**Product:** a four-wheeled, battery-driven robot that patrols outdoor substations with cameras

**Who needs it, and why**
- Grid operators and small service contractors still walk their yards to read meters and look for hot joints.
- They order from our catalogue and have no robotics staff. It must arrive ready to run and open with hand tools.

**Goals and limits**
- Volume: 100 a year.
- Size with everything moving: at most 600 wide, 950 long and 1,050 mm high.
- Mass: at most 100 kg. Any lifting point takes 220 N upward.
- Speed: at least 1 m/s. It turns round on a 1.2 m path.
- Ground: 15° slopes on any heading, short dry 25° ramps, 50 mm steps.
- Run time: 5 hours.
- View: ordinary and thermal pictures of the same point, from at least 650 mm up. All round without turning back, and from 25° below level to 80° above.
- Each camera has a 0.5 kg allowance for heavier modules, snow or ice.
- Weather: IP55, rain, wet snow, −20 to +40 °C.

**Safety**
- Stops short of people, obstacles and drop edges from full speed.
- Emergency stop to ISO 13850.
- Can be pushed by hand with a flat battery.

**Must fit**
- Our floor dock: 36 V, 10 A, three flat pads (plus, pilot, minus) in a row across the path at 62 mm centres. Pad height is set on site.

**Cost**
- Unit cost below €15,000. All tooling together below €20,000.

**Shop and suppliers**
- Our own machining, fabrication, finishing, electronics and assembly. Regular suppliers of castings, forgings, mouldings, profiles, gears, springs, rubber, printed parts and cut sheet.

# The design

**1. What the yard asks of each wheel**
- I size for the full 100 kg, or 981 N, on 300 mm tyres.
- A 25° ramp pulls 981 × sin 25° = 415 N, which is 415 × 0.15 / 4 = 15.6 N m a wheel.
- Turning on the spot scrubs the tyres. With friction 0.8, a half wheelbase of 182 and a half track of 219, it takes up to 245 × 0.8 × 182/219 × 0.15 = 24 N m a wheel.
- So each wheel needs about 16 N m continuously and 24 N m for seconds.

**2. Fixed wheels that skid round**
- A steered 300 × 82 wheel turned 30° sweeps 221 mm of width. Two leave 158 of the allowed 600, and one motor with its reducer is already 208 long.
- Four fixed, separately driven wheels need no steering parts. The short 364 mm wheelbase keeps the scrub torque down.

**3. Motors that pass each other**
- Motors in line with the axles would each reach 99 mm past the middle, so opposite ones would collide.
- A spur stage of 24 and 48 teeth, module 1.5, offsets each motor by 54 mm. Leaning the offsets at 25° and 65° puts each opposite pair's axes 76 mm apart, side by side.
- Torque: 0.64 N m × 20 × 2 × 0.9 = 23 N m rated, 46 at peak. Speed: 3000 / 40 = 75 rpm, or 1.18 m/s.
- The reducer gives 23 N m at peak against its rated 44.
- Peak tooth force is 46 / 0.036 = 1.28 kN. The pinion's outer end therefore runs in a 6803 bearing, so the reducer doesn't carry it alone.
- With half the weight on one scrubbing wheel, the 25 mm C45 axle sees 66 N m at its hub keyseat: 66,000 / 1,250 = 53 N/mm². The outer 6205 takes about 1.85 kN.

**4. A bored frame inside a sheet tub**
- Gears with 0.1 mm of backlash can't take their centres from a welded 3 mm tub.
- Two 8 mm 6061 side plates carry the drives. Their axle and pinion bores are cut in one set-up, and two cross members join them.
- The folded 5052 tub keeps weather out. Shims fill the 1 mm each side between tub and frame.

**5. Heavy things low, brakes uneven**
- The 15.5 kg battery lies between the axles on a lid in the floor.
- I estimate the mass centre at 280 high and 158 behind the front axle, to be tested. Nose down, the robot then tips at atan(158/280) = 29°.
- Hard front braking would pitch it sooner. Front brakes of 0.64 N m give 26 N m a wheel, or 347 N for the pair. Rear brakes of 1 N m give 40 a wheel, or 533 N.
- At 15° the pull is 254 N, which the front pair alone covers. On 25° the nose must point uphill, so that the weight sits on the rear brakes.

**6. Energy in and out**
- 36 V × 50 Ah = 1,800 Wh, or 360 W on average over 5 hours.
- Three sprung contacts at 62 mm centres under the nose meet the dock.
- A full or cold battery refuses braking current. A chopper with a 4.7 ohm resistor then takes 45.5² / 4.7 = 440 W.

**7. Two cameras on one shaft**
- Separate tilt drives would have to be kept aligned. One hollow shaft carries both pods, so both always aim alike.
- Four 20 mm posts carry the head from the deck, so the thin cover doesn't.
- Pan and tilt each have the same kind of drive: stepper, 2:1 belt and 60:1 worm. At speed, 0.15 to 0.2 N m × 120 × 0.35 gives 6 to 8 N m.
- The tilt allowance needs 2 × 0.5 × 9.81 × 0.124 = 1.2 N m. Starting the pan in 0.2 s needs about 1.2 N m, with 3 kg a pod and 0.5 kg on its front.
- The worm's lead angle is atan(1/16) = 3.6°, so it holds at rest without a brake. Shaking can make it creep, so the steppers must stay powered on the move.
- An estimated 11 kg of head at 3 g sideways loads the worse of two 6005 bearings, 37 mm apart, with about 1.2 kN.
- A slip ring lets the head turn endlessly.

**8. Keeping slush out and windows clear**
- The foam seals of hatch, trough lid and battery lid are pressed from 3 to 2 mm by spacers, so screw torque doesn't set them.
- Each axle has a lip seal with a V-ring in front of it.
- The camera glass is heated and wiped. The thermal window is germanium, warmed by 6.5 W and held in an acetal ring that keeps this heat from the cap.

**9. Seeing edges before the wheels do**
- Bumper switches have too little travel to stop the robot from full speed. A low scanner looks ahead, and one on the cover sees sides and rear. The low beam, 130 mm up, meets a 25° ramp 130 / tan 25° = 279 mm past its foot, and a 15° slope 485 mm past, as it would a wall; how the controller tells them apart is still to be worked out.
- Four sensors look down by 20°. Their beams meet the ground in the wheel tracks, at least 520 mm before the tyre's contact. At the top of a 15° slope the ground is up to 1.8 m along the beam, past their 1 m range, and at the top of a 25° ramp they find none. Both stop the robot, so each sensor needs a steeper partner for crossing at a crawl, with a range too short to reach the bottom of a drop. Looking straight down from up to 180 mm beyond the axle, it would find a 25° ramp 180 × tan 25° = 84 mm lower, just like an edge of that depth. Its place, angle, range, lead and input have still to be worked out before release, and the model doesn't have it yet.
- I estimate stops of 220 mm on dry ground and 450 down 15°. In snow, with grip 0.3, the latter becomes 1.18² / (2 × 9.81 × (0.3 cos 15° − sin 15°)) = 2.3 m. The operator therefore switches on a snow setting, which holds it to 0.5 m/s downhill and so to 2.3 × (0.5 / 1.18)² = 0.41 m, or 0.44 with 50 ms to react. Below a grip of tan 15° = 0.27 it slides at any speed, so until the tyres' grip there is tested, the setting bars slopes altogether.

**10. Shapes that suit 100 a year**
- Covers, tub and pedestal are laser-cut and folded 5052, with no tooling of their own.
- Wheels (400 a year) are sand-cast A356. Milling each from solid would start with an 8.4 kg billet, and a die would eat the tooling budget.
- The bumper shell is vacuum-formed ASA over one simple tool, not injection moulded.
- Pod tubes and head shell are sawn from two extrusions. Bearing housings and hubs are turned, caps and gear cases milled.

**Bought**
- Motors, reducers, drivers, worm wheels, bearings, seals, battery, computer, scanners, cameras, tyres and handles.

**Cables**
- One multi-pole plug passes every lead through the deck.
- On the power board, the battery's socket has pins and the contactor's has sleeves, as two alike could be crossed.
- Head leads rise through the pedestal and the spindle's 14 mm bore to the slip ring.
- Pod leads make most of a slack turn round the tilt shaft, enter by its slot and leave at its ends. No lead between body and head runs outside. Bumper leads leave the tub through sealed grommets.

**Assembly**
1. Weld and coat tub, cover and pedestal.
2. Fit contacts, fans, bumpers and their sensors to the tub.
3. Build side plates with gear units and drivers, join them, lower the frame in and add the shims.
4. Push in each axle with its housing from outside, then fit hub and wheel.
5. Fit battery straps, plug and electronics tray.
6. Build deck, cover, pedestal and head aside. Lower them on as one, then drive six side screws and push in the plug.
7. Close hatch and trough lid, raise the battery from below, and screw four catches under its lid.

**Service**
- Through the trough lid and hatch one reaches fuses, boards and the plug. With plug and six screws out, the whole top lifts off.
- With wheel and hub off, an axle draws out sideways with its housing.
- The battery comes out downward, so the robot must stand on supports. Once the lid's screws are out, lid and battery would fall with 16.2 × 9.81 = 159 N, so four catches under the lid's edges still hold them. A jack must carry both before each catch's screw is loosened by a turn and the catch swung aside.

**Check against the brief**

| Target | Verdict |
|---|---|
| Size | Met: 520 of 600 wide; about 839 of 950 long with the head panned; 937 of 1,050 high at the worst tilt |
| 100 kg | Estimated at 80 to 91 kg; to be weighed |
| 220 N per lifting point | 110 N a screw in 2 mm sheet, or 245 if two handles lift the robot; the first is to be tested, the second missed until the cover is stiffened |
| 1 m/s | Met: 1.18 |
| 1.2 m path | Met: turning circle 0.96 m |
| 15° slopes | Open at the foot; missed at the top edge, and barred under snow for now; torque and brakes suffice, grip to be tested |
| 25° dry ramps | Open at the foot; missed at the top edge, and nose down: more than 15° is refused. Will the buyer accept backing down? Nose uphill, up and down: torque and brakes suffice, grip to be tested |
| 50 mm step | Lowest point is 63 mm up; climbing to be tested |
| 5 hours | To be tested |
| Two pictures of one point | The views are parallel, 314 mm apart; their overlap close up is to be tested |
| Camera height | Met: 708 mm at the lowest tilt, against 650 |
| View range | Met at a stand: endless pan, −30 to +90°. Missed while it drives, as a level head can't turn all round with its pods kept behind the bumper switches, until these stand further forward |
| 0.5 kg on each camera | Met: the two take 1.2 of the tilt drive's 8 N m; the rest would carry the pods' own 6 kg even 115 mm off the shaft |
| IP55, −20 to +40 °C | To be tested; the battery warms itself before charging in frost |
| Stopping short | Missed at full speed down snowy slopes, and at any speed where grip is below 0.27; the rest to be tested. Neither scanner is listed as safety-rated: what people's protection requires of them must be settled first |
| Emergency stop | Cuts wheel drives and head motors. The button still needs a yellow plate behind it, where the model has blue cover, and its circuit a performance level worked out; conformity to be tested |
| Pushing when flat | Only with a separate 24 V pack in the service socket, while a button is held to free the brakes; push force to be tested; the pack must come with the robot, and isn't among the model's parts yet |
| Dock | Fits in its 62 mm centres and 10 A, on 20 A contacts. A full charge takes 43.8 V: does the 36 V dock charge that high? |
| Unit and tooling cost | Not costed, which must precede release; folded sheet, sand casting and vacuum forming serve it |
| 100 a year | The processes chosen suit it; the shop's hours for it are to be added up |
| Ready to run, hand tools | Hex keys of 2.5 to 4 mm open lids and deck; the battery also needs supports and a jack. Patrol software and set-up on site aren't worked out yet |

Trade-offs still open:
- Four handles at 220 N lift 90 kg. They are for the top; the whole robot goes up a ramp. It will still be lifted by them, perhaps by two alone, so each and its joints to the tub must hold 981 / 2 = 490 N. The fold above a rear handle, taken alone, would then see 490 × cos 45° × 89 / (123 × 2² / 6) = 376 N/mm², about twice the yield strength of 5052-H32, and 169 at 220 N. The stiffening of the cover's slopes and of their way to the tub has still to be worked out before release, and isn't in the model yet.
- A panned head reaches about 15 mm ahead of the bumper switches. They must come forward by more than that, which isn't drawn yet; until then the controller must keep the pods behind them while it drives.
- The CAN bus relies on its transceivers' own surge protection. If a surge test shows that to be too little for a substation, the boards need suppressors.

design.py (build123d, millimetres) builds the pieces and their assembly, and ends with product, the parts list, where each made piece names the folder of its shop programs. Its other words: bodies: what moves as one, the first standing still; joins: how the copies of a body hold; joints: a tree, each at 0 in the pose drawn; couples: gears, screws, belts and cables; rolls: how it runs on the floor; cables: drawn only; order: each copy with the way it comes from, and how far; show: about six seconds of the product at work; along: threaded on before the wire is fixed; yearly: how many are made in a year; spec: the ratings, loads, sizes and flows of such a product; drives: what moves each axis; tools: tool points with their payload. Part 1 of 6:

FILE: design.py
"""Four-wheel skid-steer substation inspection robot with a two-pod pan-tilt head. The bumper end faces -y."""

import math
import re
from functools import cache

from build123d import *


PITCH = {3: 0.5, 4: 0.7, 5: 0.8, 6: 1, 8: 1.25, 12: 1}
CLEAR = {3: 3.4, 4: 4.5, 5: 5.5, 6: 6.6, 8: 9}
FIT = 0.03  # comes off a shaft that slides into an H7 bore
PRESS = 0.01  # a bearing's interference: off its bore in aluminium (ISO 286 fit M6), and onto a shaft that turns under load (k6)
LEAD_IN = 0.5
RUBBER_T, RUBBER_SET = 1, 0.8  # flat rubber gaskets, and the gap that a shoulder leaves them
M8_WASHER, M8_THIN_NUT = (8.4, 16, 1.6), 4  # ISO 7089, and the height of ISO 4035
KEY_W, KEY_H, KEY_SUNK, KEY_RISE, KEY_SHORT, KEY_LONG = 8, 7, 4, 3.3, 16, 25  # DIN 6885 A, for 25 mm shafts
PINION_KEY_W, PINION_KEY_RISE = 5, 2.3  # DIN 6885 A, for 14 mm shafts
SHAFT_D, SHAFT_BORE = 25, 14  # the bore passes the leads with their plugs on
DOWEL_D, DOWEL_L, DOWEL_TIGHT, DOWEL_FREE = 6, 16, 5.98, 6.02  # ISO 8734 pins, and the reamed holes that they are pressed and slid into
SHIM_T = 0.5  # DIN 988 shims, picked from 0.1 to 1 at assembly
BEARINGS = {"6205": (25, 52, 15), "6004": (20, 42, 12), "6005": (25, 47, 12), "6805": (25, 37, 7), "6803": (17, 26, 5), "698": (8, 19, 6)}

# Tub and frame
AXLE_Y, AXLE_Z = 182, 150
TUB_X, TUB_FRONT, TUB_REAR, TUB_Z, TUB_TOP, TUB_T, TUB_CHAMFER = 166, -303, 305, 94, 357.3, 3, 60
CHIN_Y, CHIN_Z = -246, 110  # the floor rises toward the nose
PLATE_T, PLATE_Y, PLATE_Z, PLATE_LEAD_IN = 8, 240, 100, 1  # side plates
PLATE_WINDOWS = [((-165, 239), (120, 42)), ((130, 239), (50, 42))]  # middle and size, between gear cases and drivers
FRAME_GAP, FRAME_SHIM_TOP, SHIM_FINGER = 1, 206, 20  # each side, between frame and tub
TUB_IN, TUB_FLOOR = TUB_X - TUB_T, TUB_Z + TUB_T
PLATE_OUT = TUB_IN - FRAME_GAP
PLATE_IN = PLATE_OUT - PLATE_T
CROSS_T, CROSS_Y, CROSS_TOP, CROSS_SCREWS_Z = 10, 90, 270, (120, 185, 250)  # cross members
DECK_Z, DECK_T, GASKET_T, GASKET_W = 360, 5, 4, 5
DECK_TOP = DECK_Z + DECK_T
DECK_SCREWS = [(y, 349) for y in (-210, 0, 210)]  # through each side wall, just under the cover's hem
LUG, LUG_LEAD_IN, LUG_SCREW_PITCH = (36, 16, 12), 2, 22  # under the deck, for these screws
CONNECTOR, CONNECTOR_Y, CONNECTOR_FLANGE, CONNECTOR_SCREW_X = (68, 26), -150, (94, 36, 3), 41  # all leads pass the deck in this one
CONNECTOR_RISE, CONNECTOR_DROP, CONNECTOR_MATE = 10, 18, 8  # over the deck, under it, and how far the plug goes in
DECK_OPENING, HATCH, HATCH_FOAM, HATCH_GAP = (224, 170), (252, 186), 3, 2  # over the fuses and boards
HATCH_SCREWS = [(x, y) for x in (-119, 119) for y in (-58, 0, 58)]
BATTERY, STRAP_X, STRAP_W, STRAP_T, PAD_T = (302, 164, 175), 45, 30, 3, 4
PAD, PAD_Z = (24, 150), 112
BAY_OPENING, BAY_LID, BAY_LID_T, BAY_LID_TOP = (306, 168), (320, 202), 4, TUB_Z - HATCH_GAP  # the battery leaves through the floor
BAY_SCREWS = [(x, y) for y in (-CROSS_Y, CROSS_Y) for x in range(-140, 141, 70)]
CATCH_X, CATCH_Y, CATCH_R, CATCH_H, CATCH_W, CATCH_REACH, CATCH_GAP = 105, 111, 8, 10, 12, 17, 0.5  # under the battery lid's edges, between its screws
PLUG, PLUG_X, PLUG_DEPTH, PLUG_SCREW_Y, PLUG_STRAP_W = (20, 64), 135, 8, 38, 34  # the battery's blind-mate plug
TRAY_X, TRAY_Y, TRAY_T, TRAY_LIP, MOUNT_X, MOUNT_H = 120, 200, 4, 20, 98, 15
TRAY_Z = CROSS_TOP + MOUNT_H
TRAY_TOP = TRAY_Z + TRAY_T
DRIVER, DRIVER_Y, DRIVER_Z = (110, 76, 28), 165, 305
FAN_SIZE, FAN_PITCH, FAN_Z, HOOD_Z, HOOD_T, HOOD_SCREW_X = 60, 50, 222, 277, 3, 35
ISOLATOR_SWITCH, SERVICE_SOCKET, REAR_SONARS = (95, 315), (-95, 315), [(-110, 235), (110, 235)]  # in the tail
NOSE_GROMMET, TAIL_GROMMET = (55, 196), (-60, 196)
CHOPPER, CHOPPER_Y = (160, 40, 22), 270  # on the tub's floor, which takes its heat
CONTACT_Y, CONTACT_PITCH, CONTACT_D, CONTACT_H, CONTACT_NECK, CONTACT_SCREW_R = -219, 62, 40, 21, 16, 14
CONTACT_RISE, CONTACT_STUD, TERMINAL_T, TERMINAL_L, TERMINAL_D = 8, 47, 1, 22, 5.5  # the insulator's neck, the M8 stud, and its ring terminal

# Units on the tray: middle; length, width and height; number of sockets
UNITS = {"Computer": ((-40, 146), (140, 84, 34), 5), "Network switch": ((74, 146), (78, 60, 24), 6), "Radio": ((-74, 44), (64, 46, 22), 3),
         "Contactor": ((82, -42), (52, 40, 32), 3), "Converter 24 V": ((-65, -155), (70, 64, 28), 6), "Converter 12 V": ((65, -155), (70, 64, 24), 2),
         "Inertial unit": ((0, -165), (36, 30, 14), 1)}
UNIT_EAR, UNIT_EAR_T, SOCKET = 10, 2, (9, 8, 3)
BOARD_T, BOARD_EDGE, BOARD_SPACER = 1.6, 4.5, 6
BOARDS = {"Power board": (150, 84), "Controller board": (140, 76), "Head board": (96, 56)}
POWER_BOARD_AT, CONTROLLER_AT, HEAD_BOARD_X = (-32, -40), (38, 44), 14
row = lambda names, pitch, y: {name: (pitch * (k - (len(names) - 1) / 2), y) for k, name in enumerate(names)}
CONNECTORS = {
    "Power board": {"battery": (22, 31), "contactor": (57, 14), "precharge": (-52, 36),
                    **row(["24 V", "12 V", "rear left", "front left", "chopper", "front right", "rear right"], 19, -33)},
    "Controller board": {**row(["wing sonars", "lamps", "front fan", "front sonars", "front left drop", "front bumper", "supply", "coil", "drives"], 13.5, -32),
                         **row(["computer", "buttons", "stop", "rear bumper", "rear left drop", "rear sonars", "rear fan", "inertial", "battery"], 13.5, 32),
                         **{name: (64, y) for name, (y, _) in row(["brake supply", "service", "front right drop", "rear right drop"], 12, 0).items()},
                         "precharge": (-64, 0)},
    "Head board": {**row(["tilt home", "tilt motor", "slip ring"], 25, 23), **row(["pan motor", "thermal pod", "camera pod"], 25, -23), "pan home": (43, 0)}}

# Wheel drive: stations are distances from the robot's middle plane
MODULE, PINION_TEETH, GEAR_TEETH, BACKLASH = 1.5, 24, 48, 0.1
GEAR_CENTRES = MODULE * (PINION_TEETH + GEAR_TEETH) / 2
MOTOR_LEAN, WHEEL_TURN = (25, 65), (315, 127.5)  # the two drives of a side: motor's rise from level, wheel's turn
CASE_BACK, CASE_FLOOR, CASE_R, CASE_MOTOR_R, CASE_PINION_R, CASE_SCREW_R = 109, 125, 52, 37, 32, 46
SPIGOT_D, SPIGOT_END, HOUSING_FLANGE_D, HOUSING_FLANGE_END, HOUSING_NOSE_D, HOUSING_END = 78, 151, 110, 174, 64, 196
GEAR_FROM, GEAR_TO, PINION_FROM, PINION_BOSS_D, COLLAR_D, BEARING_AT, SLEEVE_L, AXLE_END = 129, 147, 127, 24, 32, 170, 13, 236
AXLE_SEAL, HOUSING_SHOULDER_D, WALL_HOLE = (30, 47, 7), 82, 7.5  # the tub's holes pass the housing's screws, and the heads of the gear case's
TOOTH_LEAD_IN, PINION_END, JOURNAL_SPIGOT, JOURNAL_COLLAR_D, JOURNAL_AT = 1, 153, 8, 20, 155
FLOAT, SEAT_RELIEF = 1.5, (32, 0.5)  # behind the 6004: the thinnest shim and sheets take 0.9 of it; axle and inner ring have the relief as well
REDUCER_L, REDUCER_PILOT, REDUCER_PCD, REDUCER_COLLAR, REDUCER_RATIO = 78, 40, 52, 114, 20  # PLE60 output face
SERVO_SQUARE, SERVO_PILOT, SERVO_PCD, SERVO_SHAFT, SERVO_L, SERVO_FLANGE_T = 60, 50, 70, 14, 130, 8  # 60 mm servo flange
SERVO_FACE = CASE_BACK - REDUCER_L
HUB_FROM = BEARING_AT + BEARINGS["6205"][2] + SLEEVE_L
HUB_BOSS_D, HUB_FLANGE_D, HUB_FLANGE_T, HUB_FACE, HUB_PILOT_D, HUB_END, WHEEL_PILOT_END = 44, 102, 12, 234, 50, 238, 248

# Wheel and tyre
TYRE_R, TYRE_IN, TYRE_OUT, TREAD_BLOCKS, TREAD_DEPTH = 150, 178, 260, 44, 6
TYRE_STRETCH, BEAD_SQUEEZE = 2, 1.5  # the free tyre is this much under its seat's radius, and wider at each bead
RIM_R, RIM_OUT, SEAT_R, SEAT_FROM, SEAT_TO, BARREL_R = 116, 260, 106, 186, 254, 101
SPOKE_FACE, SPOKE_BACK, SPOKES, SPOKE_HALF, SLOT_W, WINDOW_FROM, WINDOW_TO = 254, 244, 5, 18, 13, 53, 92
BOLT_R, BEAD_SCREWS, BEAD_SCREW_R, LUG_R, BEAD_RING_T, BEAD_RING_BORE = 42, 6, 100.5, 5, 2, 120
CENTRE_R, CENTRE_RISE, WINDOW_EDGE, DIMPLE_D, DIMPLE_DEPTH = 31, 2, 1.5, 4.5, 3

# Bumpers
BUMPER_Z, BUMPER_PLATE_T, BUMPER_BEND_R, BUMPER_WALL, BUMPER_DRAFT = 167, 6, 9, 2.5, 3
BUMPER_PLAN = [(118, -400), (244, -374), (244, -350), (165, -334), (105, -307)]
BUMPER_BROW, BUMPER_RISE, HUMP_TOP, HUMP_X, HUMP_Y = 213, 0.36, 273, (60, 130), (-405, -322)
BUMPER_SONAR_X, BUMPER_SONAR_Z, BLOCK, BLOCK_X = 156, 193, (20, 33, 16), (63, 188)
BUMPER_BOLTS, FRONT_FLANGE_X, REAR_FLANGE_X, BUMPER_FLANGE_Z = [(x, 132) for x in (-80, -30, 30, 80)], 100, 140, 116
SEGMENT, SEGMENT_PITCH, SEGMENT_INNER, SEGMENT_OUTER, SEGMENT_TURN = (112, 30, 20), 70, (63, -397), (190, -379), 13
REAR_EDGE, REAR_EDGE_Y, REAR_EDGE_SCREWS_X, REAR_PLATE_Z = (498, 30, 24), 397, (-200, -70, 70, 200), 164
AIR_INLET, AIR_INLET_Y, REAR_CABLE_WAY = (110, 16), -376, (TAIL_GROMMET[0], 355)
# A drop sensor looks down and outward ahead of each wheel, and meets the ground in that wheel's track 520 before the tyre. A stop from full speed, with 50 ms
# to react, takes 220 dry, 300 on snow and 450 down 15 degrees
DROP_X, FRONT_DROP_Y, REAR_DROP_Y, DROP_DIP, DROP_TOE, DROP_DOWN = 132, 338, 358, 20, 13, 23
DROP_BRACKET_W, DROP_BRACKET_T, DROP_FOOT, DROP_LEG, DROP_SCREWS = 28, 2, 20, 35, [(-8, -13), (8, -13)]
FRONT_SCANNER, FRONT_SCANNER_AT = (40, 40, 40), (0, -342)  # it hangs behind the bumper switches and looks out under them

# Blue cover: the right half of each top and of its hem, front to rear
COVER_T, HEM_Z, COVER_TOP, TROUGH_Z, STEP_Y, BULKHEAD_Y, WHITE_T, STEP_T = 2, 355, 436, 405, 150, -86, 6, 3
FRONT_TOP, FRONT_HEM = [(84, -256), (112, -228), (112, BULKHEAD_Y)], [(124, -318), (187, -255), (187, BULKHEAD_Y)]
HEM_X, REAR_TOP_Y, REAR_HEM_Y = 197, 273, 320
TROUGH_X, REAR_TOP_X = HEM_X - (TROUGH_Z - HEM_Z), HEM_X - (COVER_TOP - HEM_Z)
LAMP_PITCH, LAMP_Z, LAMP_W, LAMP_H, LAMP_OUTWARD = 68, 392, 34, 17, 6
HANDLE_Z, HANDLE_Y, HANDLE_L, HANDLE_W, HANDLE_H, HANDLE_PITCH, HANDLE_SEAT = 373, (-150, 245), 116, 17, 28, 92, 6
HANDLE_RECESS, HANDLE_RECESS_W = (22, 53), 11
KNOB_Z, KNOB_Y, KNOB_D, VENT_Y, VENT_Z, PANEL_HOLE = 382, (-4, 133), 29, 236, 424, 22.5  # IEC 60947-5-1 panel holes
STOP_Z, SCANNER_Y, SCANNER_PITCH = 400, -34, 44
# One antenna stands on the lid, the robot's highest flat. The other, under the bumper's plastic hump, sees what the pedestal hides from it
TOP_ANTENNA, FRONT_ANTENNA, ANTENNA_HOLE = (90, 210), (-55, -345), 12.5
TROUGH_OPENING, TROUGH_OPENING_Y, TROUGH_LID, TROUGH_SCREW_PITCH, TROUGH_SCREWS_X = (256, 192), 31.5, (288, 229), (272, 211), 45
TROUGH_LID_TOP = TROUGH_Z + HATCH_GAP + COVER_T
COVER_POSTS, COVER_POST_D = [(x, y) for x in (-85, 85) for y in (175, 245)], 16
BASE_SCREWS = [(x, y) for x in (-94, 94) for y in (-210, -105)]

# Pedestal
PEDESTAL_X, PEDESTAL_FRONT, PEDESTAL_Z, PEDESTAL_TOP, PEDESTAL_T = 77, -250, COVER_TOP + WHITE_T, 589, 2
WING_ROOT, WING_X, WING_SWEEP, WING_Z, WING_TOP = 86, 150, 18, 497, 552
WING_Y = PEDESTAL_FRONT + (WING_X - WING_ROOT) * math.tan(math.radians(WING_SWEEP))
WING_SCREW = (-218, 544)
SONAR_Z, SONAR_X, SONAR_ALONG, SONAR_HOLE, SONAR_D = 525, 68, 32, 19, 24
POST_D, POST_PITCH, POST_WINDOW, SPEAKER_Z, SPEAKER_PITCH = 20, 102, 128, 540, 50

# Neck and pan axis: heights above the pedestal, but TILT_Z above the floor
PAN_Y, PAN_ANGLE, TILT_Z, TILT_ANGLE = -168, -60, 760, 35
NECK_FLANGE, NECK_FLANGE_T, NECK_SIZE, NECK_CORNER, NECK_H, NECK_EDGE = 124, 9, 98, 18, 48, 1
NECK_FLOOR, NECK_POCKET_D, NECK_SEAL = 14, 64, (60, 75, 8)
SPINDLE_FLANGE_D, SPINDLE_FLANGE_T, SPINDLE_SCREW_R, SPINDLE_SHOULDER_D, PAN_BEARING_Z, SPINDLE_TOP = 56, 7, 21, 31, 24, 110
PAN_FLANGE_D, PAN_FLANGE_T, PAN_SPIGOT_D, PAN_SCREWS_AT = 80, 10, 54, (34, 15)  # the screws' radius and first angle
WEAR_RING, BEARING_SPACER_D, NECK_DOWEL_X, DOWEL_SLOT = (55, 60, 25), 30, 41, (8, DOWEL_D + 2 * FIT)
NECK_O_RING, NECK_GROOVE = (95, 2.5), (3.3, 1.9)  # round the cable hole and both dowels

# Head: about the tilt axis
HEAD_X, HEAD_R, HEAD_Y, HEAD_BOTTOM, HEAD_CHAMFER, HEAD_WALL, CHEEK_EDGE = 85, 85, 66, -110, (8, 14), 3, 3
CHEEK_T, CHEEK_LIP, FLOOR_T, FLOOR_Y, FLOOR_SCREW_Y, TILT_SEAL = 16, 4, 12, 54.4, 40, (25, 35, 7)
HEAD_FOAM, HEAD_GAP, CORD_D, CORD_SET = 2, 1.4, 5, 3.1  # sponge seals of the shell, free and fitted
HOOK_Z, HOOK_REACH, HOOK_DROP, HOOK_T, LEG_TIP_R = -72, 7, 6, 2.5, 1  # a hook along the inside of each leg of the shell
NOTCH_W, NOTCH_PLAY, NOTCH_LEAD_IN, NOTCH_TOOTH_R = 5, 0.2, 1, 1.5  # the hooks' notches in the cheeks
PROFILE_PLAY, FLOOR_DOWEL_Y = 0.8, 25  # room for an extrusion's tolerance and two coats of powder
SEAM_ANGLE, SEAM_R = 15, 0.8
CHEEK_IN, FLOOR_TOP = HEAD_X - CHEEK_T, HEAD_BOTTOM + FLOOR_T
TIE_Z, TIE_T, TIE_Y, TIE_SCREW_Y = 67, 10, 29, 12
TILT_BODY_D, TILT_END, TILT_SLOT_X, TILT_SLOT = 28, 110, 36, (36, 12)
STOP_R, STOP_PIN_OUT, STOP_SLOT_W, STOP_OVERRUN, TILT_RANGE = 23.5, 8.5, 6.5, 3, (-30, 90)
HOME_R, DISC_D, DISC_T, DISC_BOSS_D = 40, 59, 3, 36
BRIDGE_X, BRIDGE_Y, BRIDGE_TOP, BRIDGE_T, BRIDGE_FOOT, SLIP_SCREW_R = 37, 15, -56, 3, 20, 12

# Worm drive, the same for pan and tilt: the worm lies along z and the mounting face toward -x
WORM_MODULE, WORM_PITCH_D, WORM_TEETH, WORM_L, WORM_CORE_D, WORM_END = 1, 16, 60, 22, 11, 50
WORM_BACKLASH, WHEEL_TIP_D = 0.06, 63.5  # centres within 0.05 leave 0.02 to 0.1 of it
WORM_CENTRES = (WORM_PITCH_D + WORM_MODULE * WORM_TEETH) / 2
WORM_LEAD = math.pi * WORM_MODULE
WHEEL_T, WHEEL_BOSS_D, WHEEL_BOSS_T, SPACER_L, WORM_HEIGHT = 12, 38, 6, 9, 15
BRACKET_L, BRACKET_GAP, BRACKET_Y, BRACKET_FOOT_Y, BRACKET_BASE_T, BRACKET_TOP = 30, 21, 13, 16, 5, 15
BRACKET_SCREWS, EAR_SCREWS, MOTOR_PLATE_T, BRACKET_PIN_Z = [(11, -15), (11, 15)], [(-10.5, 9), (10.5, -9)], 3, 26
BELT_CENTRES, BELT_Z, BELT_W, PULLEY_TEETH = 44.5, 36.5, 6, (20, 40)  # 2GT-150 belt
NEMA_SQUARE, NEMA_PITCH, NEMA_PILOT, NEMA_SHAFT, NEMA_L = 42, 31, 22, 5, 60  # NEMA 17 face

# Pods: x across, y up and z forward from the tilt axis
POD_X, POD_R, POD_AXIS_Y, POD_BOTTOM, POD_FLAT, POD_KNEE, POD_L = 157, 55, 12, -51, 34, -20, 103
POD_WALL, POD_SIDE_WALL, POD_PORT_R, POD_PORTS = 3, 6, 5.5, [(-42, -27), (42, -27), (40, 38), (-40, 38)]
CAP_RIM, CAP_BACK, CAP_FACE, CAP_FACE_T, REAR_CAP_END = 4, 100, 124, 10, 114
REAR_CAP_T, REAR_CAP_EDGE, FRONT_CAP_EDGE = 5, 1.5, 2.5
CAP_BOSS_D = 7.5  # round each screw, the cap stands on the tube
VISOR_L, VISOR_FROM, WINDOW_D, WINDOW_T, APERTURE_D, GERMANIUM_D = 38, -14, 76, 3, 66, 44
RING_LEAD_L, RING_LEAD_ANGLE, RING_LEAD_MOUTH_R, RING_LEAD_BORE_R = 1.6, 20, 0.2, 2  # ISO 3601-2 lead-in for the isolator's O-ring, and its two rounded edges
SHIELD_T, SHIELD_GAP, SHIELD_EDGE, SHIELD_SCREWS_Z, LAMP_CABLE_Z, LAMP_CABLE_HOLE = 1.5, 2.5, 18, (-70, 25, 55), 76, 8
POD_HUB_D, POD_HUB_FROM, POD_SPIGOT_D, POD_SCREW_R, POD_SCREW_ANGLE = 58, 87, 36, 23, 30
V_RING, SET_SCREW_AT = (7, 5), 96  # V-45A and V-60A: fitted width and height of section
SLED_Y, SLED_X, SLED_L, SLED_T, SLED_SCREWS = -26, 25, 190, 2, [(-16, -40), (16, -40)]
CAMERA, CAMERA_Z, ENCODER, ENCODER_Z, SLED_PITCH = (50, 66, 92), 62, (46, 18, 56), -42, (30, 40)
MOUNT_D, MOUNT_FLANGE_D, MOUNT_FLANGE_T, MOUNT_BORE, MOUNT_L, MOUNT_SCREW_R, CORE_SCREW_R, WASHER_T = 50, 72, 4, 42, 15, 28.5, 21.5, 2
CAMERA_HEATER = (60, 45, 1)
CORE_FACE, CORE_LENS_D, CORE_BRACKET_X, CORE_BRACKET_T, CORE_FOOT_Z, HEATER_W = 85, 35, 27, 3, 62, 10
SPOT_Y, SPOT_R, SPOT_FROM, SPOT_TO, SPOT_BORE, SPOT_SEAT = 97, 21, 8, 126, 34, 40
SPOT_EDGE, SPOT_BEZEL, SPOT_DRAIN, SPOT_SCREW_SUNK, LAMP_CABLE_D = 2.5, 10, 12, 5, 2.5
SPOT_FLUTES_Y, SPOT_FLUTE_D, SPOT_FLUTES_END, SPOT_SET_SCREW_Z = (87, 92, 97, 102), 2.4, 96, 106
WIPER_AT, WIPER_PARK, WIPER_L, WIPER_LIFT, WIPER_T, WIPER_SWEEP, WIPER_PRESS = (-42, -4), 76, 62, 5, 3, 95, 0.4


# ---------------------------------------------------------------- Places. A place's z points out of the face that it lies on.

def on_top(z, points=((0, 0),)):
    return [Pos(x, y, z) for x, y in points]


def on_bottom(z, points=((0, 0),)):
    return [Pos(x, y, z) * Rot(180, 0, 0) for x, y in points]


def on_front(y, points):
    return [Pos(x, y, z) * Rot(90, 0, 0) for x, z in points]


def on_back(y, points):
    return [Pos(x, y, z) * Rot(-90, 0, 0) for x, z in points]


def on_side(x, points, way):
    return [Pos(x, y, z) * Rot(0, 90 * way, 0) for y, z in points]


def within(frames, places):
    return [frame * place for frame in frames for place in places]


def lifted(places, by):
    return within(places, on_top(by))


def polar(r, angle):
    return r * math.cos(math.radians(angle)), r * math.sin(math.radians(angle))


def ring(count, r, start=0):
    return [polar(r, start + 360 * k / count) for k in range(count)]


def corners(dx, dy=None, at=(0, 0)):
    return [(at[0] + i * dx / 2, at[1] + j * (dy or dx) / 2) for i in (-1, 1) for j in (-1, 1)]


def both_sides(half):
    """A whole outline from its half at x > 0."""
    return [*half, *((-p[0], *p[1:]) for p in reversed(half))]


def facet(a, b, z_top, hem):
    """The outside of the slope that falls from the edge a-b to the hem: its origin is the edge's middle, and y runs uphill."""
    along, middle = Vector(*b) - Vector(*a), Vector((a[0] + b[0]) / 2, (a[1] + b[1]) / 2, z_top)
    return Plane(middle, along, along.cross(middle - Vector(*hem, HEM_Z)))


def on_slope(plane, z, along=0):
    return plane.location * Pos(along, (z - plane.origin.Z) / plane.y_dir.Z)


# ---------------------------------------------------------------- Sketches and features

def outline(points):
    """A face through corners (x, y) or (x, y, radius)."""
    spans = []
    for before, here, after in zip([points[-1], *points], points, [*points[1:], points[0]]):
        at = Vector(*here[:2])
        if len(here) < 3:
            spans.append((at, None, at))
            continue
        u, v = ((Vector(*p[:2]) - at).normalized() for p in (before, after))
        half = math.radians(u.get_angle(v)) / 2
        back = here[2] / math.tan(half)
        spans.append((at + u * back, at + (u + v).normalized() * (here[2] / math.sin(half) - here[2]), at + v * back))
    edges = []
    for (start, crown, end), following in zip(spans, [*spans[1:], spans[0]]):
        if crown is not None:
            edges.append(Edge.make_three_point_arc(start, crown, end))
        if (following[0] - end).length > 1e-6:
            edges.append(Edge.make_line(end, following[0]))
    face = Face(Wire(edges))
    return face if face.normal_at().Z > 0 else -face


def shifted(points, by, closed=False):
    """A line of corners moved to its left; `by` is one distance, or one for each side."""
    pts = [Vector(*p[:2]) for p in points]
    sides = list(zip(pts, pts[1:] + pts[:closed]))
    ways = [(b - a).normalized() for a, b in sides]
    moves = [Vector(-w.Y, w.X) * d for w, d in zip(ways, by if isinstance(by, list) else [by] * len(ways))]
    out = []
    for k, p in enumerate(pts):
        i, j = (k - 1, k) if closed else (max(k - 1, 0), min(k, len(ways) - 1))
        turn = ways[i].cross(ways[j]).Z
        q = p + moves[i] + (ways[i] * ((moves[j] - moves[i]).cross(ways[j]).Z / turn) if abs(turn) > 1e-9 else Vector())
        out.append((q.X, q.Y))
    return out


def folded(points, t, radius=None):
    """The section of a sheet that lies left of the line through the points, bent to an inside radius of one thickness unless another is given."""
    r, other = radius or t, shifted(points, t)
    left = [(Vector(*b) - Vector(*a)).cross(Vector(*c) - Vector(*b)).Z > 0 for a, b, c in zip(points, points[1:], points[2:])]
    near = [points[0], *((*p, r + t * turn) for p, turn in zip(points[1:], left)), points[-1]]
    far = [other[0], *((*p, r + t * (not turn)) for p, turn in zip(other[1:], left)), other[-1]]
    return outline(near + far[::-1])


def turned(profile):
    """A solid about z from its corners (radius, z) or (radius, z, fillet)."""
    return Solid.revolve(Plane.XZ * outline(profile), 360, Axis.Z)


def stepped(start, *steps, lead_in=LEAD_IN):
    """Corners of a shaft from (diameter, z of its end) steps, with a chamfer on each outer edge."""
    points, z = [], start
    for k, (d, end) in enumerate(steps):
        rises = k == 0 or d - steps[k - 1][0] > 2.4 * lead_in
        falls = k == len(steps) - 1 or d - steps[k + 1][0] > 2.4 * lead_in
        points += [(d / 2 - lead_in, z), (d / 2, z + lead_in)] if rises else [(d / 2, z)]
        points += [(d / 2, end - lead_in), (d / 2 - lead_in, end)] if falls else [(d / 2, end)]
        z = end
    return points


def bored(start, *steps, lead_in=LEAD_IN):
    """Corners of a stepped bore with a chamfer at each mouth, from its far end back, so that they close a `stepped` outline."""
    return [(-r, z) for r, z in stepped(start, *((-d, end) for d, end in steps), lead_in=lead_in)][::-1]


def rod(d, start, end, bore=0, mode=Mode.ADD, at=Location()):
    add(at * turned([(bore / 2, start), (d / 2, start), (d / 2, end), (bore / 2, end)]), mode=mode)


def drill(places, d, depth, sink=0, counterbore=None, point=False):
    """Holes; sink is a 90 degree countersink's diameter and counterbore a (diameter, depth)."""
    mouth = [(d / 2, 1)]
    if sink:
        mouth = [(sink / 2, 1), (sink / 2, 0), (d / 2, (d - sink) / 2)]
    if counterbore:
        mouth = [(counterbore[0] / 2, 1), (counterbore[0] / 2, -counterbore[1]), (d / 2, -counterbore[1])]
    tool = turned([(0, 1), *mouth, (d / 2, -depth), (0, -depth - 0.18 * d * point)])
    add([place * tool for place in places], mode=Mode.SUBTRACT)


def countersink(places, m, depth):
    """Seats for ISO 10642 screws."""
    drill(places, CLEAR[m], depth, sink=2.24 * m)


def tap(places, m, depth):
    """Blind threads, drilled three pitches deeper."""
    drill(places, m, depth)
    drill(places, round(m - PITCH[m] + 0.01, 1), depth + 3 * PITCH[m], point=True)


def ream(places, depth, d=DOWEL_TIGHT):
    """Blind holes for dowels, drilled a little deeper."""
    drill(places, d, depth)
    drill(places, DOWEL_D - 0.2, depth + 1, point=True)


def keyway(start, end, d=SHAFT_D, width=KEY_W, rise=KEY_RISE):
    with BuildSketch(Plane.XY.offset(start)) as slot:
        Rectangle(d / 2 + rise, width, align=(Align.MIN, Align.CENTER))
    extrude(slot.sketch, end - start, mode=Mode.SUBTRACT)


def key_place(z, d=SHAFT_D, sunk=KEY_SUNK):
    return Pos(d / 2 - sunk, 0, z) * Rot(0, 90, 0)


def keyseat(place, length, width=KEY_W):
    with BuildSketch(place) as slot:
        SlotOverall(length, width)
    extrude(slot.sketch, width, mode=Mode.SUBTRACT)


def gear_outline(module, teeth, backlash):
    """Involute teeth of 20 degrees, one of them on +x."""
    pitch, angle = module * teeth / 2, math.radians(20)
    base, root, tip = pitch * math.cos(angle), pitch - 1.25 * module, pitch + module
    involute = lambda a: math.tan(a) - a
    half = lambda r: math.degrees((math.pi * module / 2 - backlash) / (2 * pitch) + involute(angle) - involute(math.acos(min(base / r, 1))))
    radii = [root + (tip - root) * k / 5 for k in range(6)]
    edges = []
    for at in (360 * k / teeth for k in range(teeth)):
        rising, falling = [polar(r, at - half(r)) for r in radii], [polar(r, at + half(r)) for r in reversed(radii)]
        edges += [Edge.make_spline([Vector(p) for p in rising]), Edge.make_three_point_arc(rising[-1], polar(tip, at), falling[0]),
                  Edge.make_spline([Vector(p) for p in falling]),
                  Edge.make_three_point_arc(falling[-1], polar(root, at + 180 / teeth), polar(root, at + 360 / teeth - half(root)))]
    return Face(Wire(edges))


def toothed(teeth, start, end, lead_end):
    """A spur gear's rim; its teeth are chamfered at the end that slides into mesh."""
    tip = MODULE * (teeth + 2) / 2
    way = 1 if lead_end == start else -1
    chamfer_ring = turned([(tip - TOOTH_LEAD_IN - 1, lead_end - way), (tip + 1, lead_end - way), (tip + 1, lead_end + way * (TOOTH_LEAD_IN + 1))])
    extrude(Pos(0, 0, start) * gear_outline(MODULE, teeth, BACKLASH), end - start)
    add(chamfer_ring, mode=Mode.SUBTRACT)


def skirted(top, hem, z_top, slopes):
    """A flat top of cover sheet, folded down to the hem along the listed sides; mitres stay 0.2 open inside for the weld."""
    count, t = len(top), COVER_T
    planes = {k: facet(top[k], top[(k + 1) % count], z_top, hem[k]) for k in slopes}
    angles = {k: plane.z_dir.get_angle(Vector(0, 0, 1)) for k, plane in planes.items()}
    setback = {k: 2 * t * math.tan(math.radians(angle) / 2) for k, angle in angles.items()}
    flat = shifted(top, [setback.get(k, 0) for k in range(count)], closed=True)
    extrude(Pos(0, 0, z_top) * outline(flat), -t)
    for k, plane in planes.items():
        ends = []
        for corner, neighbour, inward in ((k, (k - 1) % count, 1), ((k + 1) % count, (k + 1) % count, -1)):
            root = plane.to_local_coords(Vector(*flat[corner], z_top)).X
            high, low = plane.to_local_coords(Vector(*top[corner], z_top)), plane.to_local_coords(Vector(*hem[corner], HEM_Z))
            if neighbour not in planes:
                ends.append([(root, -setback[k]), (low.X, low.Y)])
                continue
            gap = inward * (t * math.tan(math.radians(plane.z_dir.get_angle(planes[neighbour].z_dir)) / 2) + 0.1) * (low - high).length / -low.Y
            knee = high + (low - high) * 0.12
            ends.append([(root + inward * 0.6, -setback[k]), (knee.X + gap, knee.Y), (low.X + gap, low.Y)])
        extrude(plane * outline(ends[0] + ends[1][::-1]), -t)
        edge = [plane.from_local_coords((end[0][0], -setback[k], -deep)) for end, deep in ((ends[0], 0), (ends[1], 0), (ends[1], t), (ends[0], t))]
        add(Solid.revolve(Face(Wire.make_polygon(edge)), angles[k], Axis(plane.from_local_coords((0, -setback[k], -2 * t)), -plane.x_dir)))


# ---------------------------------------------------------------- Frames and patterns that pieces share

SIDES = [Rot(0, 0, turn) * Plane((0, 0, 0), (0, 1, 0), (1, 0, 0)).location for turn in (0, 180)]
DRIVE_SEATS = [Pos(y, AXLE_Z) * Rot(0, 0, lean) for y, lean in zip((-AXLE_Y, AXLE_Y), MOTOR_LEAN)]
DRIVES = within(SIDES, DRIVE_SEATS)
WHEEL_NAMES = ["front right", "rear right", "rear left", "front left"]
WHEELS = [drive * Rot(0, 0, turn) for drive, turn in zip(DRIVES, WHEEL_TURN * 2)]
MOTORS = within(DRIVES, [Pos(GEAR_CENTRES, 0) * Rot(0, 0, 45)])
PINIONS = within(DRIVES, [Pos(GEAR_CENTRES, 0) * Rot(0, 0, 180 / PINION_TEETH)])
HOUSING_SCREWS, CASE_SCREWS, CASE_SCREW_SEAT = ring(4, CASE_SCREW_R, 45), ring(2, CASE_SCREW_R, 90), (8, 4.4)
CROSS_SCREWS = [(y, z) for y in (-CROSS_Y, CROSS_Y) for z in CROSS_SCREWS_Z]
LUGS = within(SIDES, on_top(PLATE_IN, [(y, DECK_Z) for y, _ in DECK_SCREWS]))
LUG_SCREWS = on_back(0, [(s * LUG_SCREW_PITCH / 2, -LUG[2] / 2) for s in (-1, 1)])
CONNECTOR_SEAT, CONNECTOR_SCREWS = on_top(DECK_TOP, [(0, CONNECTOR_Y)]), ring(2, CONNECTOR_SCREW_X)
CHOPPER_SEAT, CHOPPER_EARS = on_top(TUB_FLOOR, [(0, CHOPPER_Y)]), ring(2, (CHOPPER[0] + UNIT_EAR) / 2)
CATCH_NUTS = on_top(TUB_FLOOR, corners(2 * CATCH_X, 2 * CATCH_Y))
CATCH_SEATS = within([Rot(0, 0, 0), Rot(0, 0, 180)], on_bottom(TUB_Z, [(-CATCH_X, CATCH_Y), (CATCH_X, CATCH_Y)]))
POSTS = corners(POST_PITCH, at=(0, PAN_Y))
CONTACTS = [(k * CONTACT_PITCH, CONTACT_Y) for k in (-1, 0, 1)]
CONTACT_SCREWS = ring(2, CONTACT_SCREW_R, 90)
FAN_SCREWS = corners(FAN_PITCH, at=(0, FAN_Z))
HOOD_SCREWS = [(-HOOD_SCREW_X, HOOD_Z), (HOOD_SCREW_X, HOOD_Z)]
TUB_PLAN = both_sides([(TUB_X - TUB_CHAMFER, TUB_FRONT), (TUB_X, TUB_FRONT + TUB_CHAMFER), (TUB_X, TUB_REAR)])
TUB_SEAM = TUB_T * math.tan(math.radians(22.5))

FRONT_PLAN, FRONT_HEM_PLAN = both_sides(FRONT_TOP), both_sides(FRONT_HEM)
MIDDLE_PLAN, MIDDLE_HEM_PLAN = (both_sides([(x, BULKHEAD_Y + COVER_T), (x, STEP_Y)]) for x in (TROUGH_X, HEM_X))
REAR_PLAN, REAR_HEM_PLAN = (both_sides([(x, STEP_Y), (x, y)]) for x, y in ((REAR_TOP_X, REAR_TOP_Y), (HEM_X, REAR_HEM_Y)))
FRONT_FACETS = [facet(FRONT_PLAN[k], FRONT_PLAN[(k + 1) % 6], COVER_TOP, FRONT_HEM_PLAN[k]) for k in (5, 0, 4, 1, 3)]
MIDDLE_LEFT = facet(MIDDLE_PLAN[2], MIDDLE_PLAN[3], TROUGH_Z, MIDDLE_HEM_PLAN[2])
REAR_FACETS = [facet(REAR_PLAN[k], REAR_PLAN[k + 1], COVER_TOP, REAR_HEM_PLAN[k]) for k in (1, 0, 2)]
along_side = lambda plane, z, y: on_slope(plane, z, (y - plane.origin.Y) * plane.x_dir.Y)
LAMPS = [on_slope(FRONT_FACETS[0], LAMP_Z, k * LAMP_PITCH) for k in (-1, 0, 1)] + [on_slope(plane, LAMP_Z, s * LAMP_OUTWARD) for plane, s in zip(FRONT_FACETS[1:3], (1, -1))]
HANDLES = [along_side(plane, HANDLE_Z, y) for planes, y in zip((FRONT_FACETS[3:], REAR_FACETS[1:]), HANDLE_Y) for plane in planes]
HANDLE_SCREWS = ring(2, HANDLE_PITCH / 2)
KNOBS = [along_side(MIDDLE_LEFT, KNOB_Z, y) for y in KNOB_Y]
STOP_BUTTON, ANTENNAS = on_slope(REAR_FACETS[0], STOP_Z), on_top(BUMPER_Z, [FRONT_ANTENNA]) + on_top(COVER_TOP + WHITE_T, [TOP_ANTENNA])
SCANNER_SCREWS = corners(SCANNER_PITCH, at=(0, SCANNER_Y))
TROUGH_SCREWS = [(x, TROUGH_OPENING_Y + y) for x, y in corners(*TROUGH_SCREW_PITCH) + corners(2 * TROUGH_SCREWS_X, TROUGH_SCREW_PITCH[1]) + ring(2, TROUGH_SCREW_PITCH[0] / 2)]
WING_SCREWS = [on_side(s * WING_X, [WING_SCREW], s)[0] for s in (-1, 1)]
WING_SONARS = on_front(PEDESTAL_FRONT, [(-SONAR_X, SONAR_Z), (SONAR_X, SONAR_Z)]) + [
    Pos(s * WING_ROOT, PEDESTAL_FRONT, SONAR_Z) * Rot(0, 0, s * WING_SWEEP) * Pos(s * SONAR_ALONG, 0) * Rot(90, 0, 0) for s in (-1, 1)]
SPEAKER_SCREWS = corners(SPEAKER_PITCH, at=(0, SPEAKER_Z))


def on_bumper(x, z):
    """A place on the bumper shell's leaning front."""
    (x0, y0), (x1, y1) = BUMPER_PLAN[:2]
    sweep = math.atan2(y1 - y0, x1 - x0) * (abs(x) > x0)
    foot = Pos(x, y0 + (abs(x) - x0) * math.tan(sweep), BUMPER_Z) * Rot(0, 0, math.copysign(math.degrees(sweep), x))
    return foot * Rot(90 - BUMPER_DRAFT, 0, 0) * Pos(0, (z - BUMPER_Z) / math.cos(math.radians(BUMPER_DRAFT)))


BUMPER_SONARS = [on_bumper(x, BUMPER_SONAR_Z) for x in (-BUMPER_SONAR_X, BUMPER_SONAR_X)]
BLOCKS = [on_bumper(s * x, BUMPER_Z) * Rot(BUMPER_DRAFT - 90, 0, 0) * Pos(0, BUMPER_WALL + 0.1 + BLOCK[1] / 2) for x in BLOCK_X for s in (-1, 1)]
SEGMENTS = [Pos(s * x, y, BUMPER_Z - BUMPER_PLATE_T) * Rot(0, 0, s * turn) for (x, y), turn in ((SEGMENT_INNER, 0), (SEGMENT_OUTER, SEGMENT_TURN)) for s in (-1, 1)]
BLOCK_SCREW = [(0, BLOCK[1] / 2 - 6)]
SEGMENT_SCREWS = [(-SEGMENT_PITCH / 2, 9), (SEGMENT_PITCH / 2, 9)]
REAR_EDGE_SCREWS = [(x, REAR_EDGE_Y - 4) for x in REAR_EDGE_SCREWS_X]
DROP_BRACKETS = [Rot(0, 0, turn) * Pos(s * DROP_X, -y, top - BUMPER_PLATE_T) * Rot(0, 0, s * DROP_TOE)  # in the wheels' order
                 for turn, y, top, s in ((0, FRONT_DROP_Y, BUMPER_Z, 1), (180, REAR_DROP_Y, REAR_PLATE_Z, -1), (180, REAR_DROP_Y, REAR_PLATE_Z, 1), (0, FRONT_DROP_Y, BUMPER_Z, -1))]
DROP_SEAT = Rot(DROP_DIP - 90, 0, 0) * Pos(0, DROP_DOWN)  # on the back of the bracket's leg

NECK = Pos(0, PAN_Y, PEDESTAL_TOP)
HEAD = Pos(0, PAN_Y, TILT_Z) * Rot(0, 0, PAN_ANGLE)
TILT = HEAD * Rot(-TILT_ANGLE, 0, 0)
PODS = CAMERA_POD, THERMAL_POD = [TILT * Pos(side * POD_X, 0, 0) * Rot(90, 0, 0) for side in (-1, 1)]
CHEEKS = [HEAD * Rot(0, 0, turn) * Plane((0, 0, 0), (0, 1, 0), (1, 0, 0)).location for turn in (180, 0)]
SHAFT = TILT * Plane((0, 0, 0), (0, 0, 1), (1, 0, 0)).location
SHAFT_ENDS = [SHAFT * Rot(180, 0, 0), SHAFT]
PAN_FLOOR = TILT_Z + FLOOR_TOP - PEDESTAL_TOP
PAN_WORM = Plane((0, WORM_CENTRES, FLOOR_TOP + WORM_HEIGHT), (0, 0, 1), (-1, 0, 0)).location
TILT_WORM = Plane((WORM_HEIGHT - CHEEK_IN, -WORM_CENTRES, 0), (1, 0, 0), (0, 0, -1)).location
WORM_DRIVES = within([HEAD], [PAN_WORM, TILT_WORM])
BRACKET_FEET = on_side(-WORM_HEIGHT, BRACKET_SCREWS, 1)
BRACKET_PINS = on_side(-WORM_HEIGHT, [(-BRACKET_Y - DOWEL_D / 2, s * BRACKET_PIN_Z) for s in (-1, 1)], 1)
PAN_SCREWS = ring(4, *PAN_SCREWS_AT)
CHEEK_SCREWS = [(s * y, z) for y, z in ((FLOOR_SCREW_Y, HEAD_BOTTOM + FLOOR_T / 2), (TIE_SCREW_Y, TIE_Z)) for s in (-1, 1)]
CHEEK_DOWELS = [(s * FLOOR_DOWEL_Y, HEAD_BOTTOM + FLOOR_T / 2) for s in (-1, 1)]
NECK_DOWELS, STOP_PIN = ring(2, NECK_DOWEL_X), [(-STOP_R, 0)]
BRIDGE_SCREWS = ring(2, BRIDGE_X + BRIDGE_FOOT - 7)
PAN_HOME, TILT_HOME = Pos(0, -HOME_R, FLOOR_TOP) * Rot(0, 0, 90), Pos(0, HOME_R, CHEEK_IN) * Rot(180, 0, 90)
POD_SCREWS = [polar(POD_SCREW_R, 90 * s + a) for s in (-1, 1) for a in (-POD_SCREW_ANGLE, POD_SCREW_ANGLE)]
SHIELD_SCREWS = [(0, z) for z in SHIELD_SCREWS_Z]
CAP_FLOOR = CAP_FACE - CAP_FACE_T
WINDOW = Pos(0, POD_AXIS_Y)
WIPER = Pos(*WIPER_AT, CAP_FACE) * Rot(0, 0, WIPER_PARK)
SLED_UNIT_SCREWS = corners(*SLED_PITCH)[::3]
CORE_FOOT_SCREWS = [(s * SLED_PITCH[0] / 2, CORE_FOOT_Z) for s in (-1, 1)]
unit_ears = lambda size: ring(2, size[1] / 2 + UNIT_EAR / 2, 90)
board_holes = lambda name, at=(0, 0): corners(*(size - 2 * BOARD_EDGE for size in BOARDS[name]), at=at)
unit_sockets = lambda size, count: on_top(size[2], [(size[0] * ((k + 0.5) / count - 0.5), -size[1] / 4) for k in range(count)])
BATTERY_SOCKETS, PLUG_SCREWS = on_top(UNIT_EAR_T, [(0, y) for y in range(-27, 28, 9)]), ring(2, PLUG_SCREW_Y, 90)
STRAP_SCREWS = [(x, y) for x in (-STRAP_X, STRAP_X, PLUG_X) for y in (-CROSS_Y, CROSS_Y)]
FRONT_SCANNER_EARS = ring(2, (FRONT_SCANNER[0] + UNIT_EAR) / 2)
FRONT_SCANNER_SEAT = on_bottom(BUMPER_Z - BUMPER_PLATE_T, [FRONT_SCANNER_AT])
DRIVER_SOCKETS = on_top(DRIVER[2], [(x, 8 - DRIVER[1] / 2) for x in (-36, 0, 36)]) + on_back(DRIVER[1] / 2, [(x, DRIVER[2] / 2) for x in (-20, 20)])
ENCODER_SOCKETS = on_back(SLED_Y + ENCODER[1], [(x, ENCODER_Z + z) for x, z in corners(24, 28) + ring(2, 12)])
DRIVER_EARS = ring(2, (DRIVER[0] + UNIT_EAR) / 2)
CHOPPER_SOCKET = on_top(CHOPPER[2], [(CHOPPER[0] / 2 - 10, 0)])
TERMINAL_END = on_back(TERMINAL_L, [(0, TERMINAL_D / 2)])
DRIVER_SEATS = on_bottom(PLATE_IN, [(-DRIVER_Y, DRIVER_Z), (DRIVER_Y, DRIVER_Z)])
UNIT_SCREWS = [place for at, size, _ in UNITS.values() for place in within(on_top(TRAY_TOP, [at]), on_top(0, unit_ears(size)))]
TRAY_BOARD_SCREWS = on_top(TRAY_TOP, board_holes("Power board", POWER_BOARD_AT) + board_holes("Controller board", CONTROLLER_AT))


# ---------------------------------------------------------------- Tub and frame

def fan_grille(plane):
    """Five slots in front of a 60 mm fan."""
    with BuildSketch(plane) as slots:
        for k in range(-2, 3):
            with Locations((0, 10 * k)):
                SlotOverall(56 - 5 * k * k, 6)
    extrude(slots.sketch, -TUB_T, mode=Mode.SUBTRACT)

def make_tub():
    """Floor and both sides, folded from one sheet; nose and tail are TIG welded to it."""
    start, wide, tip = TUB_FRONT + TUB_CHAMFER + TUB_SEAM, TUB_X - 8, TUB_FRONT + TUB_T + 0.3
    slope = math.atan2(CHIN_Z - TUB_Z, CHIN_Y - tip)
    reach = (CHIN_Y - tip) / math.cos(slope)
    with BuildPart() as tub:
        section = folded([(-TUB_X, TUB_TOP), (-TUB_X, TUB_Z), (TUB_X, TUB_Z), (TUB_X, TUB_TOP)], TUB_T)
        extrude(Plane.XZ.offset(-TUB_REAR) * section, TUB_REAR - start)
        extrude(Plane.YZ * folded([(tip, CHIN_Z), (CHIN_Y, TUB_Z), (start, TUB_Z)], TUB_T), wide, both=True)
        with BuildSketch(Pos(0, CHIN_Y, TUB_Z) * Rot(-math.degrees(slope), 0, 0)):
            for s in (-1, 1):
                add(outline([(s * wide, -1), (s * wide, -reach), (s * (wide + tip - CHIN_Y + 1), -reach)]))
        extrude(amount=TUB_T, mode=Mode.SUBTRACT)
        with BuildSketch(Plane.XY.offset(TUB_Z)):  # under the battery
            RectangleRounded(*BAY_OPENING, 8)
        extrude(amount=TUB_T, mode=Mode.SUBTRACT)
        drill(within(DRIVES, on_top(TUB_X)), SPIGOT_D + 1, TUB_T)
        drill(within(DRIVES, on_top(TUB_X, HOUSING_SCREWS + CASE_SCREWS)), WALL_HOLE, TUB_T)
        drill(on_top(TUB_FLOOR, CONTACTS), CONTACT_NECK + 0.5, TUB_T)
        drill(within(on_top(TUB_FLOOR, CONTACTS), on_top(0, CONTACT_SCREWS)), CLEAR[4], TUB_T)
        drill(on_top(TUB_FLOOR, BAY_SCREWS), CLEAR[5], TUB_T)
        drill(CATCH_NUTS, 6.4, TUB_T)  # for M5 clinch nuts, set in sealant
        drill(within(CHOPPER_SEAT, on_top(0, CHOPPER_EARS)), CLEAR[4], TUB_T)
        drill(within(SIDES, on_top(TUB_X, DECK_SCREWS)), CLEAR[5], TUB_T)
    return tub.part


def make_tub_nose():
    end = (TUB_X - TUB_SEAM / math.sqrt(2), TUB_FRONT + TUB_CHAMFER - TUB_SEAM / math.sqrt(2))
    with BuildPart() as nose:
        with BuildSketch(Plane.XY.offset(CHIN_Z)):
            add(folded([(-end[0], end[1]), TUB_PLAN[-1], TUB_PLAN[0], end], TUB_T))
        extrude(amount=TUB_TOP - CHIN_Z)
        for s in (-1, 1):  # the corner faces follow the chin down
            cheek = outline([(-s * (math.dist(end, TUB_PLAN[0]) - 4), CHIN_Z), (0, CHIN_Z), (0, TUB_Z)])
            extrude(Pos(s * end[0], end[1]) * Rot(0, 0, s * 45) * Rot(90, 0, 0) * cheek, -TUB_T)
        fan_grille(on_front(TUB_FRONT, [(0, FAN_Z)])[0])
        drill(on_front(TUB_FRONT, FAN_SCREWS), CLEAR[4], TUB_T)
        drill(on_front(TUB_FRONT, BUMPER_BOLTS), CLEAR[8], TUB_T)
        drill(on_front(TUB_FRONT, [NOSE_GROMMET]), 20, TUB_T)
    return nose.part


def make_tub_tail():
    with BuildPart() as tail:
        with BuildSketch(Plane.XZ.offset(-TUB_REAR)):
            add(outline(both_sides([(TUB_IN, TUB_FLOOR, TUB_T), (TUB_IN, TUB_TOP)])))
        extrude(amount=TUB_T)
        fan_grille(on_back(TUB_REAR, [(0, FAN_Z)])[0])
        for points, d in ((FAN_SCREWS, CLEAR[4]), (HOOD_SCREWS, CLEAR[4]), (BUMPER_BOLTS, CLEAR[8]), ([TAIL_GROMMET], 20), (REAR_SONARS, SONAR_HOLE),
                          ([ISOLATOR_SWITCH, SERVICE_SOCKET], PANEL_HOLE)):
            drill(on_back(TUB_REAR, points), d, TUB_T)
    return tail.part


def make_fan_hood():
    """Keeps rain off the rear fan."""
    with BuildPart() as hood:
        with BuildSketch(Plane.YZ):
            add(folded([(TUB_REAR, HOOD_Z + 8), (TUB_REAR, HOOD_Z - 14), (TUB_REAR + 26, HOOD_Z - 34), (TUB_REAR + 26, FAN_Z - 38)], HOOD_T))
        extrude(amount=HOOD_SCREW_X + 10, both=True)
        drill(on_back(TUB_REAR + HOOD_T, HOOD_SCREWS), CLEAR[4], HOOD_T)
    return hood.part


def make_side_plate():
    """Carries two wheel drives, the outer bearings of their pinions, and two servo drivers."""
    with BuildPart() as plate:
        with BuildSketch(Plane.XY.offset(PLATE_IN)):
            add(outline(both_sides([(PLATE_Y, PLATE_Z, 3), (PLATE_Y, DECK_Z, 3)])))
            add(outline(both_sides([(CROSS_Y - 22, PLATE_Z + 25, 15), (CROSS_Y - 22, DECK_Z - 30, 15)])), mode=Mode.SUBTRACT)
            for middle, size in PLATE_WINDOWS:
                with Locations(middle):
                    RectangleRounded(*size, 15, mode=Mode.SUBTRACT)
        extrude(amount=PLATE_T)
        drill(within(DRIVE_SEATS, on_top(PLATE_OUT)), SPIGOT_D, PLATE_T, sink=SPIGOT_D + 2 * PLATE_LEAD_IN)
        drill(within(DRIVE_SEATS, on_top(PLATE_OUT, HOUSING_SCREWS)), CLEAR[6], PLATE_T)
        drill(within(DRIVE_SEATS, on_top(PLATE_OUT, [(GEAR_CENTRES, 0)])), BEARINGS["6803"][1], PLATE_T)
        drill(within(DRIVE_SEATS, on_top(PLATE_OUT, CASE_SCREWS)), CLEAR[4], PLATE_T, counterbore=CASE_SCREW_SEAT)
        countersink(on_top(PLATE_OUT, CROSS_SCREWS), 5, PLATE_T)
        drill(within(DRIVER_SEATS, on_top(0, DRIVER_EARS)), 4, PLATE_T)
        drill(on_top(PLATE_OUT, DECK_SCREWS), CLEAR[5], PLATE_T)
    return plate.part


def make_frame_shim():
    """Slid in beside the frame once that stands in the tub; its sheet is picked from 0.5 to 1.5 to fill the gap. Its fingers back the wall at the deck's screws."""
    with BuildPart() as shim:
        with BuildSketch(Plane.XY.offset(PLATE_OUT)):
            add(outline(both_sides([(PLATE_Y, PLATE_Z, 3), (PLATE_Y, FRAME_SHIM_TOP, 3)])))
            with Locations(*((y, DECK_Z - GASKET_T) for y, _ in DECK_SCREWS)):
                RectangleRounded(SHIM_FINGER, DECK_Z - FRAME_SHIM_TOP, 3, align=(Align.CENTER, Align.MAX))
            add(outline(both_sides([(CROSS_Y, PLATE_Z + 15, 15), (CROSS_Y, FRAME_SHIM_TOP - 20, 15)])), mode=Mode.SUBTRACT)
        extrude(amount=FRAME_GAP)
        drill(within(DRIVE_SEATS, on_top(TUB_IN)), SPIGOT_D + 1, FRAME_GAP)
        drill(within(DRIVE_SEATS, on_top(TUB_IN, HOUSING_SCREWS + CASE_SCREWS)), WALL_HOLE, FRAME_GAP)
        drill(on_top(TUB_IN, DECK_SCREWS), CLEAR[5], FRAME_GAP)
    return shim.part


def make_cross_member():
    """A wall of the battery bay. It stands on the tub's floor, and takes the battery lid's screws."""
    with BuildPart() as member:
        with BuildSketch():
            add(outline(both_sides([(PLATE_IN, TUB_FLOOR), (PLATE_IN, CROSS_TOP)])))
            with Locations((-PLATE_IN / 2 + 7, CROSS_SCREWS_Z[1]), (PLATE_IN / 2 - 7, CROSS_SCREWS_Z[1])):
                RectangleRounded(116, 120, 15, mode=Mode.SUBTRACT)
        extrude(amount=CROSS_T / 2, both=True)
        for way in (-1, 1):
            tap(on_side(way * PLATE_IN, [(z, 0) for z in CROSS_SCREWS_Z], way), 5, 14)
            tap(on_back(CROSS_TOP, [(way * x, 0) for x in (STRAP_X, MOUNT_X, PLUG_X)]), 5, 12)
        tap(on_front(TUB_FLOOR, [(x, 0) for x, y in BAY_SCREWS if y > 0]), 4, 13)
    return member.part


def make_battery_strap():
    with BuildPart() as strap:
        with BuildSketch():
            RectangleRounded(STRAP_W, 2 * CROSS_Y + 20, 4)
        extrude(amount=STRAP_T)
        drill(on_top(STRAP_T, ring(2, CROSS_Y, 90)), CLEAR[5], STRAP_T)
    return strap.part


def make_plug_strap():
    """Holds the plug that the battery is pushed up onto."""
    with BuildPart() as strap:
        with BuildSketch():
            RectangleRounded(PLUG_STRAP_W, 2 * CROSS_Y + 20, 4)
            RectangleRounded(PLUG[0] + 1, PLUG[1] + 1, 3, mode=Mode.SUBTRACT)
        extrude(amount=STRAP_T)
        drill(on_top(STRAP_T, ring(2, CROSS_Y, 90)), CLEAR[5], STRAP_T)
        drill(on_top(STRAP_T, PLUG_SCREWS), 4, STRAP_T)
    return strap.part


def make_battery_lid():
    """The battery stands on it, and is let down with it while the robot is on stands."""
    with BuildPart() as lid:
        with BuildSketch(Plane.XY.offset(BAY_LID_TOP)):
            RectangleRounded(*BAY_LID, 10)
            with Locations(*BAY_SCREWS):
                Circle(CLEAR[4] / 2, mode=Mode.SUBTRACT)
        extrude(amount=-BAY_LID_T)
    return lid.part


def make_lid_catch():
    """Four of these hold lid and battery once the lid's screws are out. With a jack under both, its screw is loosened by a turn and it swings aside."""
    under = TUB_Z - BAY_LID_TOP + BAY_LID_T + CATCH_GAP
    with BuildPart() as catch:
        rod(2 * CATCH_R, 0, CATCH_H)
        slab((CATCH_W, CATCH_REACH, CATCH_H - under), under, at=(0, CATCH_REACH / 2))
        drill(on_top(CATCH_H), CLEAR[5], CATCH_H)
    return catch.part


def make_battery_gasket():
    """Closed-cell foam; spacers in its holes let the battery lid press it by a third."""
    with BuildPart() as gasket:
        with BuildSketch(Plane.XY.offset(BAY_LID_TOP)):
            RectangleRounded(*BAY_LID, 10)
            RectangleRounded(*BAY_OPENING, 8, mode=Mode.SUBTRACT)
            with Locations(*BAY_SCREWS):
                Circle(4, mode=Mode.SUBTRACT)
        extrude(amount=HATCH_FOAM)
    return gasket.part


def make_battery_pad():
    """The battery presses six of these by a quarter."""
    with BuildPart() as pad:
        with BuildSketch():
            RectangleRounded(*PAD, 3)
        extrude(amount=-PAD_T)
    return pad.part
